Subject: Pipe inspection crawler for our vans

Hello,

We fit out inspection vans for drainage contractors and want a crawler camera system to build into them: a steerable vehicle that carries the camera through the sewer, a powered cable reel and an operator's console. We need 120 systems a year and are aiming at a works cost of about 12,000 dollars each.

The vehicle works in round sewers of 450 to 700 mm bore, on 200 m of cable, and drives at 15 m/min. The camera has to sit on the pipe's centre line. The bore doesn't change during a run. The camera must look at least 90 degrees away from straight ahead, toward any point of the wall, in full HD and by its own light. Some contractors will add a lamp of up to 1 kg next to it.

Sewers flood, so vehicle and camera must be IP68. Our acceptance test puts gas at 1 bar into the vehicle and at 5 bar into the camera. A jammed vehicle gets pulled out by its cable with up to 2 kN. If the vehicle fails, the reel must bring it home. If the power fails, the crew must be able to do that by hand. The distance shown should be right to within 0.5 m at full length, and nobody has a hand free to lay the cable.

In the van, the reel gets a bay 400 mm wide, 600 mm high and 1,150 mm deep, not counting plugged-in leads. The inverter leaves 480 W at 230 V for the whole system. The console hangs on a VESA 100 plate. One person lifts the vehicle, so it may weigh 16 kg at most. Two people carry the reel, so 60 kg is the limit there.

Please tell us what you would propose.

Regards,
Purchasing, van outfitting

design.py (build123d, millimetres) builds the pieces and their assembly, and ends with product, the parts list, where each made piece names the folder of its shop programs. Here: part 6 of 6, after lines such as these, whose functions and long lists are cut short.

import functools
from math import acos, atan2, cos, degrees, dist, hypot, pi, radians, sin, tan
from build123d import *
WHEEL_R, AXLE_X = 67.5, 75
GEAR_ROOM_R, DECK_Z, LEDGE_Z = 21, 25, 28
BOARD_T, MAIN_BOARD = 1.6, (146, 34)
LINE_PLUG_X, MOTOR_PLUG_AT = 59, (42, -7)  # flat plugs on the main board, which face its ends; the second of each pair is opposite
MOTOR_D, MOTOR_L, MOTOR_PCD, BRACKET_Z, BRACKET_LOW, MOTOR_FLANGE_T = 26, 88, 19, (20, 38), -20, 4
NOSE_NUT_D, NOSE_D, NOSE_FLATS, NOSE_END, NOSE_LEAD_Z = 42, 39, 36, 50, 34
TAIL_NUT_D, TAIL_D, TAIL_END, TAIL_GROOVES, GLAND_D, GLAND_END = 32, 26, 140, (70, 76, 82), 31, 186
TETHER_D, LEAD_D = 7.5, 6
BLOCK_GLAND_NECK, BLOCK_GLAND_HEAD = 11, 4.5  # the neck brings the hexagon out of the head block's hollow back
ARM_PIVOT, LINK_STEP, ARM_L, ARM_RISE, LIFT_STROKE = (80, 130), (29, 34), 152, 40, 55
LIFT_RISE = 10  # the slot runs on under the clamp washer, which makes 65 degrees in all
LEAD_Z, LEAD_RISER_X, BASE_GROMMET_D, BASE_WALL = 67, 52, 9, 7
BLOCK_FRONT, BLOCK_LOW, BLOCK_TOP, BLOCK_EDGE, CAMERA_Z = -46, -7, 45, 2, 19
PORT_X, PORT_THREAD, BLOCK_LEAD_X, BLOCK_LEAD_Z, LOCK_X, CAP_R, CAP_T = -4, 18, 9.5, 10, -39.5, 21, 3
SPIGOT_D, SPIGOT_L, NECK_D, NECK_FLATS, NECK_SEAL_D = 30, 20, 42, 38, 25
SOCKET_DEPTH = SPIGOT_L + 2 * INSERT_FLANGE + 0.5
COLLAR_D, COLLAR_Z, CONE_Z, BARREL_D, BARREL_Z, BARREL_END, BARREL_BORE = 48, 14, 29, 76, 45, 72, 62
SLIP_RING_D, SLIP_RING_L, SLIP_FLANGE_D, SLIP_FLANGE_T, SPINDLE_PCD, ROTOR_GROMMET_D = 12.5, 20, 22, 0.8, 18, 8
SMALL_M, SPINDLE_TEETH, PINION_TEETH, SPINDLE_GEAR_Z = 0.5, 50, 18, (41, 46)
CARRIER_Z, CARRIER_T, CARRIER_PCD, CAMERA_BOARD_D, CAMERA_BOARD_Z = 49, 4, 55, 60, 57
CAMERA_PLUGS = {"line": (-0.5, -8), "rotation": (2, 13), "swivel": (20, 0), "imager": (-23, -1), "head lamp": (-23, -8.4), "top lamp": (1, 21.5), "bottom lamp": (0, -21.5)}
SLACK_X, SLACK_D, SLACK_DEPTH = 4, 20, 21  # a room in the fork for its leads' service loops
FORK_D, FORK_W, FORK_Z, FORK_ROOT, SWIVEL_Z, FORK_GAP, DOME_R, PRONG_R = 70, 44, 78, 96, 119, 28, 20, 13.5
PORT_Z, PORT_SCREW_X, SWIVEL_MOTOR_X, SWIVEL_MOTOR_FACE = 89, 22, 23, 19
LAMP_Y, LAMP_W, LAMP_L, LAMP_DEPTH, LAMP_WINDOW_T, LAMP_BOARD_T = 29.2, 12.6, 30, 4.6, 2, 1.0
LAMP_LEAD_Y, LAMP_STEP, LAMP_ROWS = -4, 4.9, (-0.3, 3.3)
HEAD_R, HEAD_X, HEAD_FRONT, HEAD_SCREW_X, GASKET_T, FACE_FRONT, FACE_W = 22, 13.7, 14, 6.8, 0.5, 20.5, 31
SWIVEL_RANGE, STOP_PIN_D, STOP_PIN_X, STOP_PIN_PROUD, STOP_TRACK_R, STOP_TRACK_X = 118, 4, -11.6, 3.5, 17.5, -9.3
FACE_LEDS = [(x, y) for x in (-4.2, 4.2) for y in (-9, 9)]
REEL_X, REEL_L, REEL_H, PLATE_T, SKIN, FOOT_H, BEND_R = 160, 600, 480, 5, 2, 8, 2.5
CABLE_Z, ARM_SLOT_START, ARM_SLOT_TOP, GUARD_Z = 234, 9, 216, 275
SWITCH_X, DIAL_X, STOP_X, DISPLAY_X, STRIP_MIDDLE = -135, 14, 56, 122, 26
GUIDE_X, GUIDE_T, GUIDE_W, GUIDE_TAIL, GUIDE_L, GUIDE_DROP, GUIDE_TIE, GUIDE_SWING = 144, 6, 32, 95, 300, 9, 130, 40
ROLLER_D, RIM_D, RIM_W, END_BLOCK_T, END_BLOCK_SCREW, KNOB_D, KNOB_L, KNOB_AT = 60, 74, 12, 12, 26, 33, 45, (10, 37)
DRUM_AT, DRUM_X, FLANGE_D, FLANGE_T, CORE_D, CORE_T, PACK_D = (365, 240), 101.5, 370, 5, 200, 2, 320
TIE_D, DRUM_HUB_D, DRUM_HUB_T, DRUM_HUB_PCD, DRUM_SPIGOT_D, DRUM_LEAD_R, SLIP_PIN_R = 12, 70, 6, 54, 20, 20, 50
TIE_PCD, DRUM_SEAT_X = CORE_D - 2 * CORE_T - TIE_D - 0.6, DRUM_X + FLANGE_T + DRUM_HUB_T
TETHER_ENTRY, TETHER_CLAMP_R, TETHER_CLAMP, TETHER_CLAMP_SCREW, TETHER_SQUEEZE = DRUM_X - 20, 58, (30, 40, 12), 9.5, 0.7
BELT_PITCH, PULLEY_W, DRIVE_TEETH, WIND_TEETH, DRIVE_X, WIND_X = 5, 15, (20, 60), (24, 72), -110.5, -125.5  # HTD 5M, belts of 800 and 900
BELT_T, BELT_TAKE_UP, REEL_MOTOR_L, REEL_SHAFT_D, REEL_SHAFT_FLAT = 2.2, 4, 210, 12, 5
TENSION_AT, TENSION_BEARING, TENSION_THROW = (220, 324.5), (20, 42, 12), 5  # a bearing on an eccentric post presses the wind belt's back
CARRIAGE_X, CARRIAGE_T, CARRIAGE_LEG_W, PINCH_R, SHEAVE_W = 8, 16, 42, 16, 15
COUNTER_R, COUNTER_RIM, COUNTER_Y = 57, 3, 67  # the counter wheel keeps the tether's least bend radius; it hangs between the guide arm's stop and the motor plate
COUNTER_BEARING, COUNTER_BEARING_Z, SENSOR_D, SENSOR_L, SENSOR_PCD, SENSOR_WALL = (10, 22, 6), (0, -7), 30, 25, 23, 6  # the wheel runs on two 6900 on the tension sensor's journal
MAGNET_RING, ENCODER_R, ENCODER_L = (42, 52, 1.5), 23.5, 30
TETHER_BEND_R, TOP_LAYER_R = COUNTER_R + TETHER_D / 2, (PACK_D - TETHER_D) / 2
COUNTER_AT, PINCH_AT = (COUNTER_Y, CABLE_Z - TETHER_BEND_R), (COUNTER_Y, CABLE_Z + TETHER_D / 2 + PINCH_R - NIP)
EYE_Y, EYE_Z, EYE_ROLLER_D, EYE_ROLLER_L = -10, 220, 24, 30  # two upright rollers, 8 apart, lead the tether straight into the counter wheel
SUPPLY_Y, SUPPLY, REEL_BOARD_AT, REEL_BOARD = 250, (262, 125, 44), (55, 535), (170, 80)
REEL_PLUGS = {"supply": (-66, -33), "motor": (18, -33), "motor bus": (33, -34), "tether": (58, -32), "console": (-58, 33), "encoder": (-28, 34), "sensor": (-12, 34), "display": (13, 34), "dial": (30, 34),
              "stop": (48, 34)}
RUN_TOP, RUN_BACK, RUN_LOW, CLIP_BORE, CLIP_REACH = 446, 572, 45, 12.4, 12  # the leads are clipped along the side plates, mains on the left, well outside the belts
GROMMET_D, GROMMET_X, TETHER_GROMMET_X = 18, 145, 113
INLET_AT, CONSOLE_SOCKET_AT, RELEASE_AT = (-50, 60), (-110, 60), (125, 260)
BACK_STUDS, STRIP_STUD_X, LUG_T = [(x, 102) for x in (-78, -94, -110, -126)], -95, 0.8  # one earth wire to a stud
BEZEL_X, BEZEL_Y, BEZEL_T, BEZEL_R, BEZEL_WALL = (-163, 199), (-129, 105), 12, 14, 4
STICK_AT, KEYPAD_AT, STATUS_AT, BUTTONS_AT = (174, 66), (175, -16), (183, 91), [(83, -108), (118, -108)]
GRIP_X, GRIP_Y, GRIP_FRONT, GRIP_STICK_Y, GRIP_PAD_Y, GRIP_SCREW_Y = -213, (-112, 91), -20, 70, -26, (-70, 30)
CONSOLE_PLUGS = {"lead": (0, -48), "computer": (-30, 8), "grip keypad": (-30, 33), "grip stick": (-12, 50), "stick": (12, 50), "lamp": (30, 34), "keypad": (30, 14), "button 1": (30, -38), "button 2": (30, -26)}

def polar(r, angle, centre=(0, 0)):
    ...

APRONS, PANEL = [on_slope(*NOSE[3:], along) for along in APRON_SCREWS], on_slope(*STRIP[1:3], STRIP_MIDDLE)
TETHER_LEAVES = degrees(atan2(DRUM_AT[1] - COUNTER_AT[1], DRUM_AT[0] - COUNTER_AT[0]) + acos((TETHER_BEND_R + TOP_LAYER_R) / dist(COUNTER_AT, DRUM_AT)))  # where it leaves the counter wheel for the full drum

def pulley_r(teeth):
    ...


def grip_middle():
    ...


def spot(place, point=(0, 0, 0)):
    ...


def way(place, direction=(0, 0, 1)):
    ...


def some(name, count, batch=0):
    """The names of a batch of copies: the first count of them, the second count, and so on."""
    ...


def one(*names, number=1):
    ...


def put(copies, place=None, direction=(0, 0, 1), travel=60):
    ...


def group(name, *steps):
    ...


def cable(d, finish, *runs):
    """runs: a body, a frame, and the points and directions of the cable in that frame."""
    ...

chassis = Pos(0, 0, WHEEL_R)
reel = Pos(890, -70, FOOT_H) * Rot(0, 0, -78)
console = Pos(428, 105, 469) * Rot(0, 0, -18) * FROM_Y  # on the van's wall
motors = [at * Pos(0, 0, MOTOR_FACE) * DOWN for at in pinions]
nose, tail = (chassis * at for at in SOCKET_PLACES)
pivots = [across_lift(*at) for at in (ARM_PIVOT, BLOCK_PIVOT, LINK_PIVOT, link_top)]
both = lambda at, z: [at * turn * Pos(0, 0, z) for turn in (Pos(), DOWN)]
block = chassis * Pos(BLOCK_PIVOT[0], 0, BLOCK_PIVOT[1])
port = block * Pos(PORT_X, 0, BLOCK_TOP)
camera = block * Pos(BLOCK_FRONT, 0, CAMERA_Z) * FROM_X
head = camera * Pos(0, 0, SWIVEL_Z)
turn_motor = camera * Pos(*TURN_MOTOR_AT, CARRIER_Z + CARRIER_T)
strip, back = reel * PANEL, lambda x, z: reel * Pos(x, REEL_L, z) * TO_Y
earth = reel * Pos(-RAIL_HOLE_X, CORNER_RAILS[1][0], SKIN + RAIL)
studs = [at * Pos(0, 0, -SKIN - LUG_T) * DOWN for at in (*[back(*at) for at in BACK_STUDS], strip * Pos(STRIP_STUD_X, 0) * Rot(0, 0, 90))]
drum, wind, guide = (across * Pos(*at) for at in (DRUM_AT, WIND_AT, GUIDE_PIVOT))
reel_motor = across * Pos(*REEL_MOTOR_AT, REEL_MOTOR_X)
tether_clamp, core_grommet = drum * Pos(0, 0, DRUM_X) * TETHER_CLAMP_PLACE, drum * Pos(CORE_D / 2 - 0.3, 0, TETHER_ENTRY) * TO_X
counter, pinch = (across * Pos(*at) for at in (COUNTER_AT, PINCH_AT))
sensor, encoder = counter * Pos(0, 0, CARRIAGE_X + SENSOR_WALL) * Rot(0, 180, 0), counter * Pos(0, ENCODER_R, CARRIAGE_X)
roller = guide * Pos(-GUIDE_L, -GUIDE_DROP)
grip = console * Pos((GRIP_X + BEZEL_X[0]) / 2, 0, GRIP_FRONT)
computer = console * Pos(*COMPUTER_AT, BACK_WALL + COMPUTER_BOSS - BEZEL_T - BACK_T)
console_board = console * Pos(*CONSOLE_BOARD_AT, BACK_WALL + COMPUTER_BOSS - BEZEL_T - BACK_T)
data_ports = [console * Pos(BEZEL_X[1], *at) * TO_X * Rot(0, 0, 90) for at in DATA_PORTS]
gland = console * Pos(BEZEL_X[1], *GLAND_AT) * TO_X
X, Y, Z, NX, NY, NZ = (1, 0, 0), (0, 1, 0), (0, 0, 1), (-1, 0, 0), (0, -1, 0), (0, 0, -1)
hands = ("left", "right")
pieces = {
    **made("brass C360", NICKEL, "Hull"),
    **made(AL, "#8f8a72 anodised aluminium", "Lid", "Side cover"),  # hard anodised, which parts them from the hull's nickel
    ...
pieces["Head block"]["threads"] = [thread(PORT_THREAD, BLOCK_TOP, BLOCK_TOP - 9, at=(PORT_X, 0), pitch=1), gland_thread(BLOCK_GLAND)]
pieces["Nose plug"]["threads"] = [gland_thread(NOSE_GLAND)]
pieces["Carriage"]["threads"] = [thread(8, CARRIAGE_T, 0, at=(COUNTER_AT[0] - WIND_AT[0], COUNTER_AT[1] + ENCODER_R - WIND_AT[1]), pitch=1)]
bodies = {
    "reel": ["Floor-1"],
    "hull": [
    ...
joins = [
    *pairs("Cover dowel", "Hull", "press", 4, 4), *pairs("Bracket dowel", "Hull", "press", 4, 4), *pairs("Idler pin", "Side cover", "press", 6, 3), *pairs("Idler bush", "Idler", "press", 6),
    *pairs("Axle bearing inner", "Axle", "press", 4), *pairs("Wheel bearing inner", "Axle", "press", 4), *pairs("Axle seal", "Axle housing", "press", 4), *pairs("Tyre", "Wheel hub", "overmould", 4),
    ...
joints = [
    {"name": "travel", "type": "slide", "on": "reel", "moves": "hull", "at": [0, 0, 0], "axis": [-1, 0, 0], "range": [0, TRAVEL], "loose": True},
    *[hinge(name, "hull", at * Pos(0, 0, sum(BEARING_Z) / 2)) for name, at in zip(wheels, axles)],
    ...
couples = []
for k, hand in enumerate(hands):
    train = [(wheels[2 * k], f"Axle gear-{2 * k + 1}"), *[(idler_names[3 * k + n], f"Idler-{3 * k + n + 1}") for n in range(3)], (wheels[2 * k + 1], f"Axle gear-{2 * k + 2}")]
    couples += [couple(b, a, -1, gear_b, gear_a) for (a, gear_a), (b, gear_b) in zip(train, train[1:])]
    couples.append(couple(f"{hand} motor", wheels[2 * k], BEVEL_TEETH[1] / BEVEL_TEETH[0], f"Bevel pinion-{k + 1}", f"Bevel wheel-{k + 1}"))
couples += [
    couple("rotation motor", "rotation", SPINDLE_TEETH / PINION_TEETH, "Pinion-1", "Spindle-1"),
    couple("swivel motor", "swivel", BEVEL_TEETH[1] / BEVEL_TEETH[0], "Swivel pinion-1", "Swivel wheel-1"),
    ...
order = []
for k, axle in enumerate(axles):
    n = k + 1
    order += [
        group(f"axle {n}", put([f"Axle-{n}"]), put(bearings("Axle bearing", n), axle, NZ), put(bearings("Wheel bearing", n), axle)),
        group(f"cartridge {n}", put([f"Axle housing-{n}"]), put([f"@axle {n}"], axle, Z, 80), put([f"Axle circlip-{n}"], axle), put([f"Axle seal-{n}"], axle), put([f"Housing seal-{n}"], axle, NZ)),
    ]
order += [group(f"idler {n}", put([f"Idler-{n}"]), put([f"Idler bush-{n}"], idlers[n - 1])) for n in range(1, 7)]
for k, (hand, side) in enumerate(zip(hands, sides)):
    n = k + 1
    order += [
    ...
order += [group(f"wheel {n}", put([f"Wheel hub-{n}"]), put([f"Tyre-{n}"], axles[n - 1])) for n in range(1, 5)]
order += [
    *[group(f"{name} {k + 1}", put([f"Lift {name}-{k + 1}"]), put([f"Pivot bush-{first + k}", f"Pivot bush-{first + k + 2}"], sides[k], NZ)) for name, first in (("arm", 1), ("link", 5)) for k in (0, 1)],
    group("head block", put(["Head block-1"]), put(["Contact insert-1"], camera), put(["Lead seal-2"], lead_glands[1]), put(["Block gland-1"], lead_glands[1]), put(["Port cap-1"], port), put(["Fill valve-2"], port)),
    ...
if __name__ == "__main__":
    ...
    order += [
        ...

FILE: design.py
        put(["Front panel-1"], reel, NY, 380), put(some("Front screw", 4), reel, NY), put(some("Front screw", 4, 1), reel * APRONS[0]), put(["Pane-1"], reel, NY), put(some("Pane screw", 4), reel, NY),
        put(["@control strip"], strip), put(one("Front top", "Rear top"), reel), put([*some("Top screw", 10), *some("Handle", 2)], reel), put(some("Handle screw", 4), reel),
        group("roller", put(["Roller axle-1"]), put(["Guide roller-1"], roller, Z, 300), *[put([f"End block-{k + 1}"], out) for k, out in enumerate(both(roller, 0))], put(some("Side roller", 2), reel), put(some("Side roller screw", 2), reel)),
        group("guide tie", put(["Guide tie-1"]), *[put([f"Tie end-{k + 1}"], out) for k, out in enumerate(both(guide, 0))]),
        put(["@guide tie"], reel, NZ), put(["@roller"], reel), *[put(some("Guide screw", 3, k), out) for k, out in enumerate(both(roller, 0))],
        put(["@console"], console), put(["@crawler"], chassis),
    ]

    ORANGE, GREY, GREEN, lug_end = "#f0492c plastic", "dark grey plastic", "#7fae1f plastic", (0, -14, 2.2 + LUG_T)
    well = lambda k, y, plug: [((k * 84, k * y, 22), Z), ((k * 73, k * y, 34.5), (-k, 0, 0)), ((k * (plug[0] + 4), k * plug[1], LEDGE_Z + BOARD_T + 1.6), (-k, 0, -0.15))]
    camera_plug = lambda name, heading, height=5: ((*CAMERA_PLUGS[name], CAMERA_BOARD_Z + height), heading)
    slack = lambda y, k=1: [((SLACK_X + k * 6, y, 76), Z), ((SLACK_X, y, BARREL_END + SLACK_DEPTH - 2), (-k, 0, 0)), ((SLACK_X - k * 6, y, 76), NZ)]  # enough to plug it in with the fork held 40 off
    spiral = [Vector(*polar(6.9 - (k / 9) ** 3, 30 * k), 9 - SPIGOT_L + 0.2 * k + (k / 6) ** 3) for k in range(-1, 16)]  # the neck's service loop, which narrows into the spindle
    coil = [(tuple(point), tuple(after - before)) for before, point, after in zip(spiral, spiral[1:], spiral[2:])]
    reel_plug = lambda name: ((REEL_BOARD_AT[0] + REEL_PLUGS[name][0], REEL_BOARD_AT[1] + REEL_PLUGS[name][1], 20), NZ)
    over_plug = lambda name, k: [((reel_plug(name)[0][0] - 28 * k, reel_plug(name)[0][1], 54), (k, 0, 0)), reel_plug(name)]

    console_plug = lambda name, pin=0: ("reel", console_board * Pos(0, 1.25 * pin), ((*CONSOLE_PLUGS[name], 7), NZ))
    clipped = REEL_X - CLIP_BORE / 2 - 1
    top_run = lambda k, u, v: [*[((k * clipped + u, y, RUN_TOP + v), Y) for y in (120, 520)], *[((k * x + u, RUN_BACK + v, z), NZ) for x, z in ((clipped, 394), (clipped, 190), (GROMMET_X, 124), (GROMMET_X, 94))]]
    low_run = lambda k, u, v: [((k * x + u, y, RUN_LOW + v), Y) for x, y in ((clipped, 282), (clipped, 437), (GROMMET_X, 467), (GROMMET_X, 475))]
    backward = lambda stops: [(point, tuple(-v for v in heading)) for point, heading in stops[::-1]]
    # Supply rails, and what hangs on each:
    #   mains 100-240 V, 5 A: fused inlet, two-pole switch, supply; the inlet's earth has its own stud on the back panel, and three more studs lead on to supply, frame and control strip
    #   54 V, 8.9 A from the supply, 7.5 A at every peak: reel board (0.1 A), console (0.5 A, fuse 1 A) and, through two stop relays in series, reel motor with brake (2.2 A, peak 3.9 A, fuse 5 A) and tether
    #   tether, 4.7 ohm, fuse 4 A, tripped at 3.5 A: it can pass 155 W; the crawler takes 90 W (2 A, 44.5 V left), at its peak 120 W (3 A, 40 V left)
    #   12 V on the reel board: both break contacts of the stop button drop a self-holding relay, and with it the stop relays; only a push on the dial sets it again
    #   5 V, 0.5 A on the reel board: encoder, tension sensor, counter display
    #   24 V, 5 A on the main board: two DRV8313 bridges with shunts, each to one drive motor (1.4 A, limited to 2 A) with its Hall sensors
    #     a hauled crawler's motors drive this rail up to 47 V: its bridges bear 60 V and its capacitors 80 V, and a diode leads it back to the 54 V side and its suppressor
    #   12 V, 1 A on the main board: nose socket, lift lead, slip ring, camera board; two DRV8871 bridges (rotation and swivel motors with their encoders), lamp boards, head LEDs, imager
    #   12 V, 2 A on the console board: computer with screen, video receiver
    #   3.3 V on each board: controller, RS-485, pressure and tilt sensors, video driver, joysticks and keys
    cables = [
        cable(TETHER_D, ORANGE, ("hull", tail, ((0, 0, 22), Z), ((0, 0, GLAND_END + 4), Z)), ("reel", Pos(), ((410, -65, 52), (1, -0.85, 0.35))),
              ("guide arm", roller, ((*polar(ROLLER_D / 2 + 4.2, 110), 30), (1, 0.37, -0.08))),
              ("level wind", reel, ((6, -74, CABLE_Z - 1), (-0.08, 1, 0.14)), ((4, -50, CABLE_Z), (-0.08, 1, 0)),
               *[((0, y, CABLE_Z), Y) for y in (EYE_Y, COUNTER_Y)],
               *[((0, *polar(r, TETHER_LEAVES, at)), (0, *polar(1, TETHER_LEAVES - 90))) for r, at in ((TETHER_BEND_R, COUNTER_AT), (-TOP_LAYER_R, DRUM_AT))])),
        cable(LEAD_D, ORANGE, ("hull", nose, ((5, 0, NOSE_LEAD_Z), X), ((36, 0, NOSE_LEAD_Z), X)),
              ("hull", chassis, ((-115, 0, LEAD_Z), X), ((-86, 0, LEAD_Z), X), ((30, 0, 51), X), ((LEAD_RISER_X, 0, 73), Z), ((LEAD_RISER_X, 0, 136), Z)),
              ("links", chassis, ((62, 0, 184), (-0.2, 0, 1)), ((24, 0, 221), (-1, 0, 0.6))), ("head block", block, ((BLOCK_LEAD_X + BLOCK_GLAND_NECK + BLOCK_GLAND_HEAD, 0, BLOCK_LEAD_Z), NX), ((-3, 0, BLOCK_LEAD_Z), NX))),
        *[cable(3, GREY, ("hull", at, ((0, 0, -12), NZ)), ("hull", chassis, *well(k, 0, (LINE_PLUG_X, 0)))) for k, at in ((-1, nose), (1, tail))],
        *[cable(3, GREY, ("hull", motor, ((4, 0, -MOTOR_L), NZ)), ("hull", chassis, ((k * 72, -k * 7, 4), (k, 0, 0.3)), *well(k, -7, MOTOR_PLUG_AT))) for k, motor in zip((1, -1), motors)],
        cable(2, GREY, ("head block", block, ((-3, 0, BLOCK_LEAD_Z), NX), ((BLOCK_FRONT + SOCKET_DEPTH + 8.5, 0, CAMERA_Z - 3), (-1, 0, 0.8)))),
        cable(2, GREY, ("head block", camera, *coil, ((0, 0, SPINDLE_GEAR_Z[1] - SLIP_RING_L + 4), Z))),
        cable(2, GREY, ("barrel", camera, ((0, 0, 54), Z), ((0, 0, 61), Z), ((0, -4, 68), NY), camera_plug("line", NZ))),
        *[cable(1.2, colour, ("barrel", camera, ((SWIVEL_MOTOR_X - 5, y, 69.5), NX), *slack(y), ((10, y, 67), X), ((CAMERA_PLUGS["swivel"][0], y, CAMERA_BOARD_Z + 5), NZ)))
          for y, colour in ((-1.3, "red plastic"), (0, GREY), (1.3, "black plastic"))],
        cable(1.6, GREY, ("barrel", turn_motor, ((6.5, 0, 16), X)), ("barrel", camera, camera_plug("rotation", NZ))),
        *[cable(1.4, GREY, ("barrel", camera, ((0, k * (LAMP_Y + LAMP_LEAD_Y), FORK_Z - LAMP_DEPTH), NZ), ((4, k * 17, 66), (0.6, -k, 0)), *slack(k * 5), ((-2, k * 13, 68), (0, k, -0.2)), camera_plug(name, NZ)))
          for k, name in ((-1, "bottom lamp"), (1, "top lamp"))],
        *[cable(1.2, GREY, ("barrel", camera, camera_plug(name, Z, 3), ((-4, loop, 66), X), *slack(loop), ((-12, loop / 2, 68), NX), ((-24, y, 76), Z), ((-24, y, 113), Z)),
                ("head", head, ((-19, y, 0), X), ((-5.5, y, 0), X), ((-0.5, y, 8.5), Z))) for name, y, loop in (("imager", 0.65, 3), ("head lamp", -0.65, -3))],
        *[cable(0.6, colour, ("head", head, ((x + leg, y, HEAD_FRONT - 0.5), NZ), ((x + leg, 0.7 * y, HEAD_FRONT - 3.5), (0, -y, 0)))) for x, y in FACE_LEDS for leg, colour in ((-1, "red plastic"), (1, "black plastic"))],
        cable(6, "black rubber", ("reel", gland, ((0, 0, 2), Z), ((0, 0, 20), Z)), ("reel", reel, ((-190, 30, 322), (0, 1, -0.15)), ((-200, 620, 90), (0.3, 1, -0.3))), ("reel", back(*CONSOLE_SOCKET_AT), ((0, 0, 34), NZ))),
        cable(TETHER_D, ORANGE, ("drum", drum, *[((CORE_D / 2 - depth, 0, TETHER_ENTRY), NX) for depth in (0, 5)]), ("drum", tether_clamp, *[((0, y, (TETHER_SQUEEZE - TETHER_D) / 2), Y) for y in (-21, 21)]),
              ("drum", drum, ((-12, 52, 66), (-0.5, -0.7, -1)), ((-DRUM_LEAD_R, 22, 52), NY), *[((-DRUM_LEAD_R, 0, z), Z) for z in (DRUM_X - 24, DRUM_SEAT_X)])),
        cable(6, "black rubber", ("reel", strip, ((SWITCH_X, 5, -22), NZ)), ("reel", reel, ((-142, 60, 436), (-0.15, 1, 0.1)), *top_run(-1, 0, 3.1), ((-100, 540, 72), X), ((INLET_AT[0], REEL_L - 25, INLET_AT[1]), Y))),
        cable(6, "black rubber", ("reel", strip, ((SWITCH_X, -5, -22), NZ)),
              ("reel", reel, ((-142, 60, 428), (-0.15, 1, 0.1)), *top_run(-1, 0, -3.1), ((-GROMMET_X, 525, RUN_LOW), NY), *backward(low_run(-1, 0, -2)), ((-SUPPLY[0] / 2, SUPPLY_Y, 25), X))),
        cable(3, GREEN, ("reel", back(*INLET_AT), ((0, -8, -25), NZ)), ("reel", reel, ((-66, 558, 70), NX), ((BACK_STUDS[0][0], 580, 74), Y)), ("reel", studs[0], (lug_end, Y))),
        cable(3, GREEN, ("reel", reel, ((-SUPPLY[0] / 2, SUPPLY_Y, 34), NX), *low_run(-1, 0, 3), ((-115, 535, 62), (0.5, 1, 0.3)), ((BACK_STUDS[1][0], 580, 76), Y)), ("reel", studs[1], (lug_end, Y))),
        cable(3, GREEN, ("reel", earth, (lug_end, NY)), ("reel", reel, ((-130, 552, 52), Z), ((BACK_STUDS[2][0], 580, 77), Y)), ("reel", studs[2], (lug_end, Y))),
        cable(3, GREEN, ("reel", studs[4], (lug_end, NY)), ("reel", reel, ((-118, 14, 446), (-0.2, 1, -0.5)), *top_run(-1, 4.3, 0), ((-135, 582, 76), (1, 1, 0))), ("reel", studs[3], (lug_end, Y))),
        cable(5, GREY, ("reel", reel, ((SUPPLY[0] / 2, SUPPLY_Y, 25), X), *low_run(1, 0, -3), ((115, 500, 54), NX), *over_plug("supply", -1))),
        *[cable(size, GREY, ("reel", reel_motor, ((y, -10, REEL_MOTOR_L), Z)), ("reel", reel, ((145, 175, 58 + v), Y), *low_run(1, u, v), ((120, 499, 54), NX), *over_plug(name, -1)))
          for name, size, y, u, v in (("motor", 5, 10, 0, 3), ("motor bus", 2, 0, 4, 3))],
        cable(5, "black plastic", ("reel", reel_motor, ((0, 15, REEL_MOTOR_L), Z)), ("reel", reel, ((145, 165, 95), Y), ((135, 420, 130), (0, 1, 0.6))), ("reel", back(*RELEASE_AT), ((0, 0, -30), Z))),
        cable(5, GREY, ("reel", drum, ((0, -31, 132), NY)), ("reel", reel, ((124, 410, 80), (0, 0.6, -1)), *[((TETHER_GROMMET_X, y, RUN_LOW), Y) for y in (464, 480)], reel_plug("tether"))),
        cable(5, GREY, ("reel", reel, ((CONSOLE_SOCKET_AT[0], REEL_L - 14, CONSOLE_SOCKET_AT[1]), NY), ((-70, 548, 48), X), ((-30, 556, 48), (1, 0.4, 0)), reel_plug("console"))),
        *[cable(3, GREY, ("reel", strip, ((x, 0, -depth), NZ)), ("reel", reel, ((140 + u, 76, 436 + v), (0.4, 1, 0.2)), *top_run(1, u, v), ((129, 569, 58), NX), *over_plug(name, -1)[name == "stop":]))
          for name, x, depth, u, v in (("stop", STOP_X, 39, 0, 3.2), ("dial", DIAL_X, 18, -2.8, -1.6), ("display", DISPLAY_X, 25, 2.8, -1.6))],
        *[cable(3, GREY, ("level wind", place, start), ("level wind", counter, ((4, z - 16, 55 + u / 2), (0.15, -1, 0)), ((8, -COUNTER_R, 55 + u / 2), NY)),
                ("reel", reel, ((60 + u, 72, 45), (0.2, 0.4, -1)), ((140 + u, 160, 14), (0.3, 1, 0)), *low_run(1, u, -0.5), ((105, 535, 56), (-1, 0.6, 0)), *over_plug(name, -1)))
          for name, place, start, z, u in (("encoder", encoder, ((0, 0, ENCODER_L), Z), ENCODER_R, 4.2), ("sensor", sensor, ((0, 0, -SENSOR_L), NZ), 0, -4.2))],
        *[cable(2, GREY, ("reel", console, ((*at, -20), NZ), ((at[0] + 12, at[1] + 12, -32), (1, 1, 0)), ((150, y, -17), (1, 1, 0))), console_plug(name))
          for at, name, y in zip(BUTTONS_AT, ("button 1", "button 2"), (-62, -50))],
        cable(2, GREY, ("reel", console, ((*STICK_AT, -16), NZ), ((164, 58, -25), (-1, -1, 0)), ((150, 45, -18), (-1, -1, 0))), console_plug("stick")),
        cable(2, GREY, ("reel", console, ((*KEYPAD_AT, 0), NZ), ((168, -7, -12), (-1, 1, -0.3))), console_plug("keypad")),
        *[cable(0.6, colour, ("reel", console, ((STATUS_AT[0] + leg, STATUS_AT[1], -BEZEL_WALL - 1), NZ), ((158 + 2 * leg, 76, -14), NY), ((160 + 2 * leg, 34, -16), NY)), console_plug("lamp", leg))
          for leg, colour in ((-1, "red plastic"), (1, "black plastic"))],
        cable(2, GREY, ("reel", console, ((-100, 20, -10), NZ), ((-62, 10, -33), X))),
        cable(3, GREY, ("reel", gland, ((0, 0, -8), NZ)), ("reel", console, ((142, -72, -15), (-1, 1, 0))), console_plug("lead")),
        cable(3, GREY, ("reel", computer, ((66, 8, 2), Z), ((78, 8, 20), X)), console_plug("computer")),
        *[cable(3, GREY, ("reel", port, ((0, 0, -25), NZ)), ("reel", console, ((135, y, -17), NX), ((92, y, -17), NX)), ("reel", computer, ((66, v, 2), NZ))) for port, y, v in zip(data_ports, (-76, -20), (-30, -12))],
        *[cable(2, GREY, ("reel", grip, (start, heading)), ("reel", console, *[((BEZEL_X[0] + x, GRIP_PAD_Y + k, grip_middle()), X) for x in (-8, 10)], ((-70, y, -18), X), ((88, y, -18), X)), console_plug(name))
          for name, start, heading, k, y in (("grip stick", (0, GRIP_STICK_Y - 8, -12), NY, 2, 38), ("grip keypad", (0, GRIP_PAD_Y, 0), NZ, -2, 21))],
    ]

    run, wheel_turn = 300, degrees(300 / WHEEL_R)
    product = {
        "name": "Sewer inspection crawler with camera lift, cable reel and console",
        "yearly": 120,
        "pieces": pieces,
        "bodies": bodies,
        "joins": joins,
        "joints": joints,
        "loops": [{"between": ["links", "head block"], "at": spot(pivots[3]), "axis": way(pivots[3])}],
        "couples": couples,
        "stops": [
            *[{"joint": "lift", "at": at, "between": ["Lift arm-1", "Clamp screw-1"]} for at in (-LIFT_RISE, LIFT_STROKE)],
            *[{"joint": "swivel", "at": at, "between": ["Camera head-1", "Stop pin-1"]} for at in (-SWIVEL_RANGE, SWIVEL_RANGE)],
            {"joint": "guide arm", "at": 0, "between": ["Guide arm-1", "Rod-3"]},
            {"joint": "guide arm", "at": GUIDE_SWING, "between": ["Guide arm-1", "Rod-4"]},
        ],
        "drives": [
            *[{"joint": f"{hand} wheels", "by": one("Drive motor", "Drive shaft", number=k + 1), "rated": 4, "peak": 5.5, "speed": 233} for k, hand in enumerate(hands)],
            {"joint": "rotation", "by": one("Rotation motor", "Rotation shaft"), "rated": 0.7, "peak": 1, "speed": 40},
            {"joint": "swivel", "by": one("Swivel motor", "Swivel shaft"), "rated": 0.28, "peak": 0.38, "speed": 40},
            {"joint": "drum", "by": one("Reel motor", "Reel motor shaft"), "rated": 19, "peak": 35, "speed": 240, "brake": True},
        ],
        "tools": [{"on": "Lens window-1", "at": spot(head, (0, 0, FACE_FRONT)), "payload_kg": 0}, {"on": "Head block-1", "at": spot(port), "payload_kg": 1}],  # the lift also carries an extra lamp
        "cables": cables,
        "order": order,
        "stands": False,
        "mounted": ["Console back-1", *some("Foot", 4)],  # the console is screwed to the van's wall; the reel is strapped down on its feet by its two lashing eyes
        "show": [
            {"move": {"travel": run, "left wheels": wheel_turn, "right wheels": -wheel_turn, "drum": -degrees(2 * run / PACK_D),
                      "belt idler": degrees(4 * run / PACK_D * pulley_r(WIND_TEETH[0]) / TENSION_BEARING[1]),
                      "counter wheel": degrees(run / TETHER_BEND_R), "pinch roller": -degrees(run / PINCH_R), "guide roller": degrees(2 * run / ROLLER_D)}, "seconds": 2},
            {"move": {"swivel": 90}, "light": True, "seconds": 0.8},
            {"move": {"rotation": 360}, "seconds": 1.6},
            {"move": {"swivel": 0, "lift": LIFT_STROKE}, "seconds": 1.2},
            {"move": {"travel": 0, "left wheels": 0, "right wheels": 0, "drum": 0, "belt idler": 0, "counter wheel": 0, "pinch roller": 0, "guide roller": 0, "lift": 0}, "seconds": 1.8},
        ],
        "spec": {
            "grams": 60500,
            "volts": 230, "watts": 480,
            "ip": 68,  # of crawler and camera; reel and console stay in the van
            "mates": [["Console back-1", "VESA 100"]],
            "loads": [{"in": "Hull-1", "bar": 1}, {"in": "Barrel-1", "bar": 5}, {"on": "Tail gland-1", "newtons": 2000, "way": [1, 0, 0]}],
        },
    }
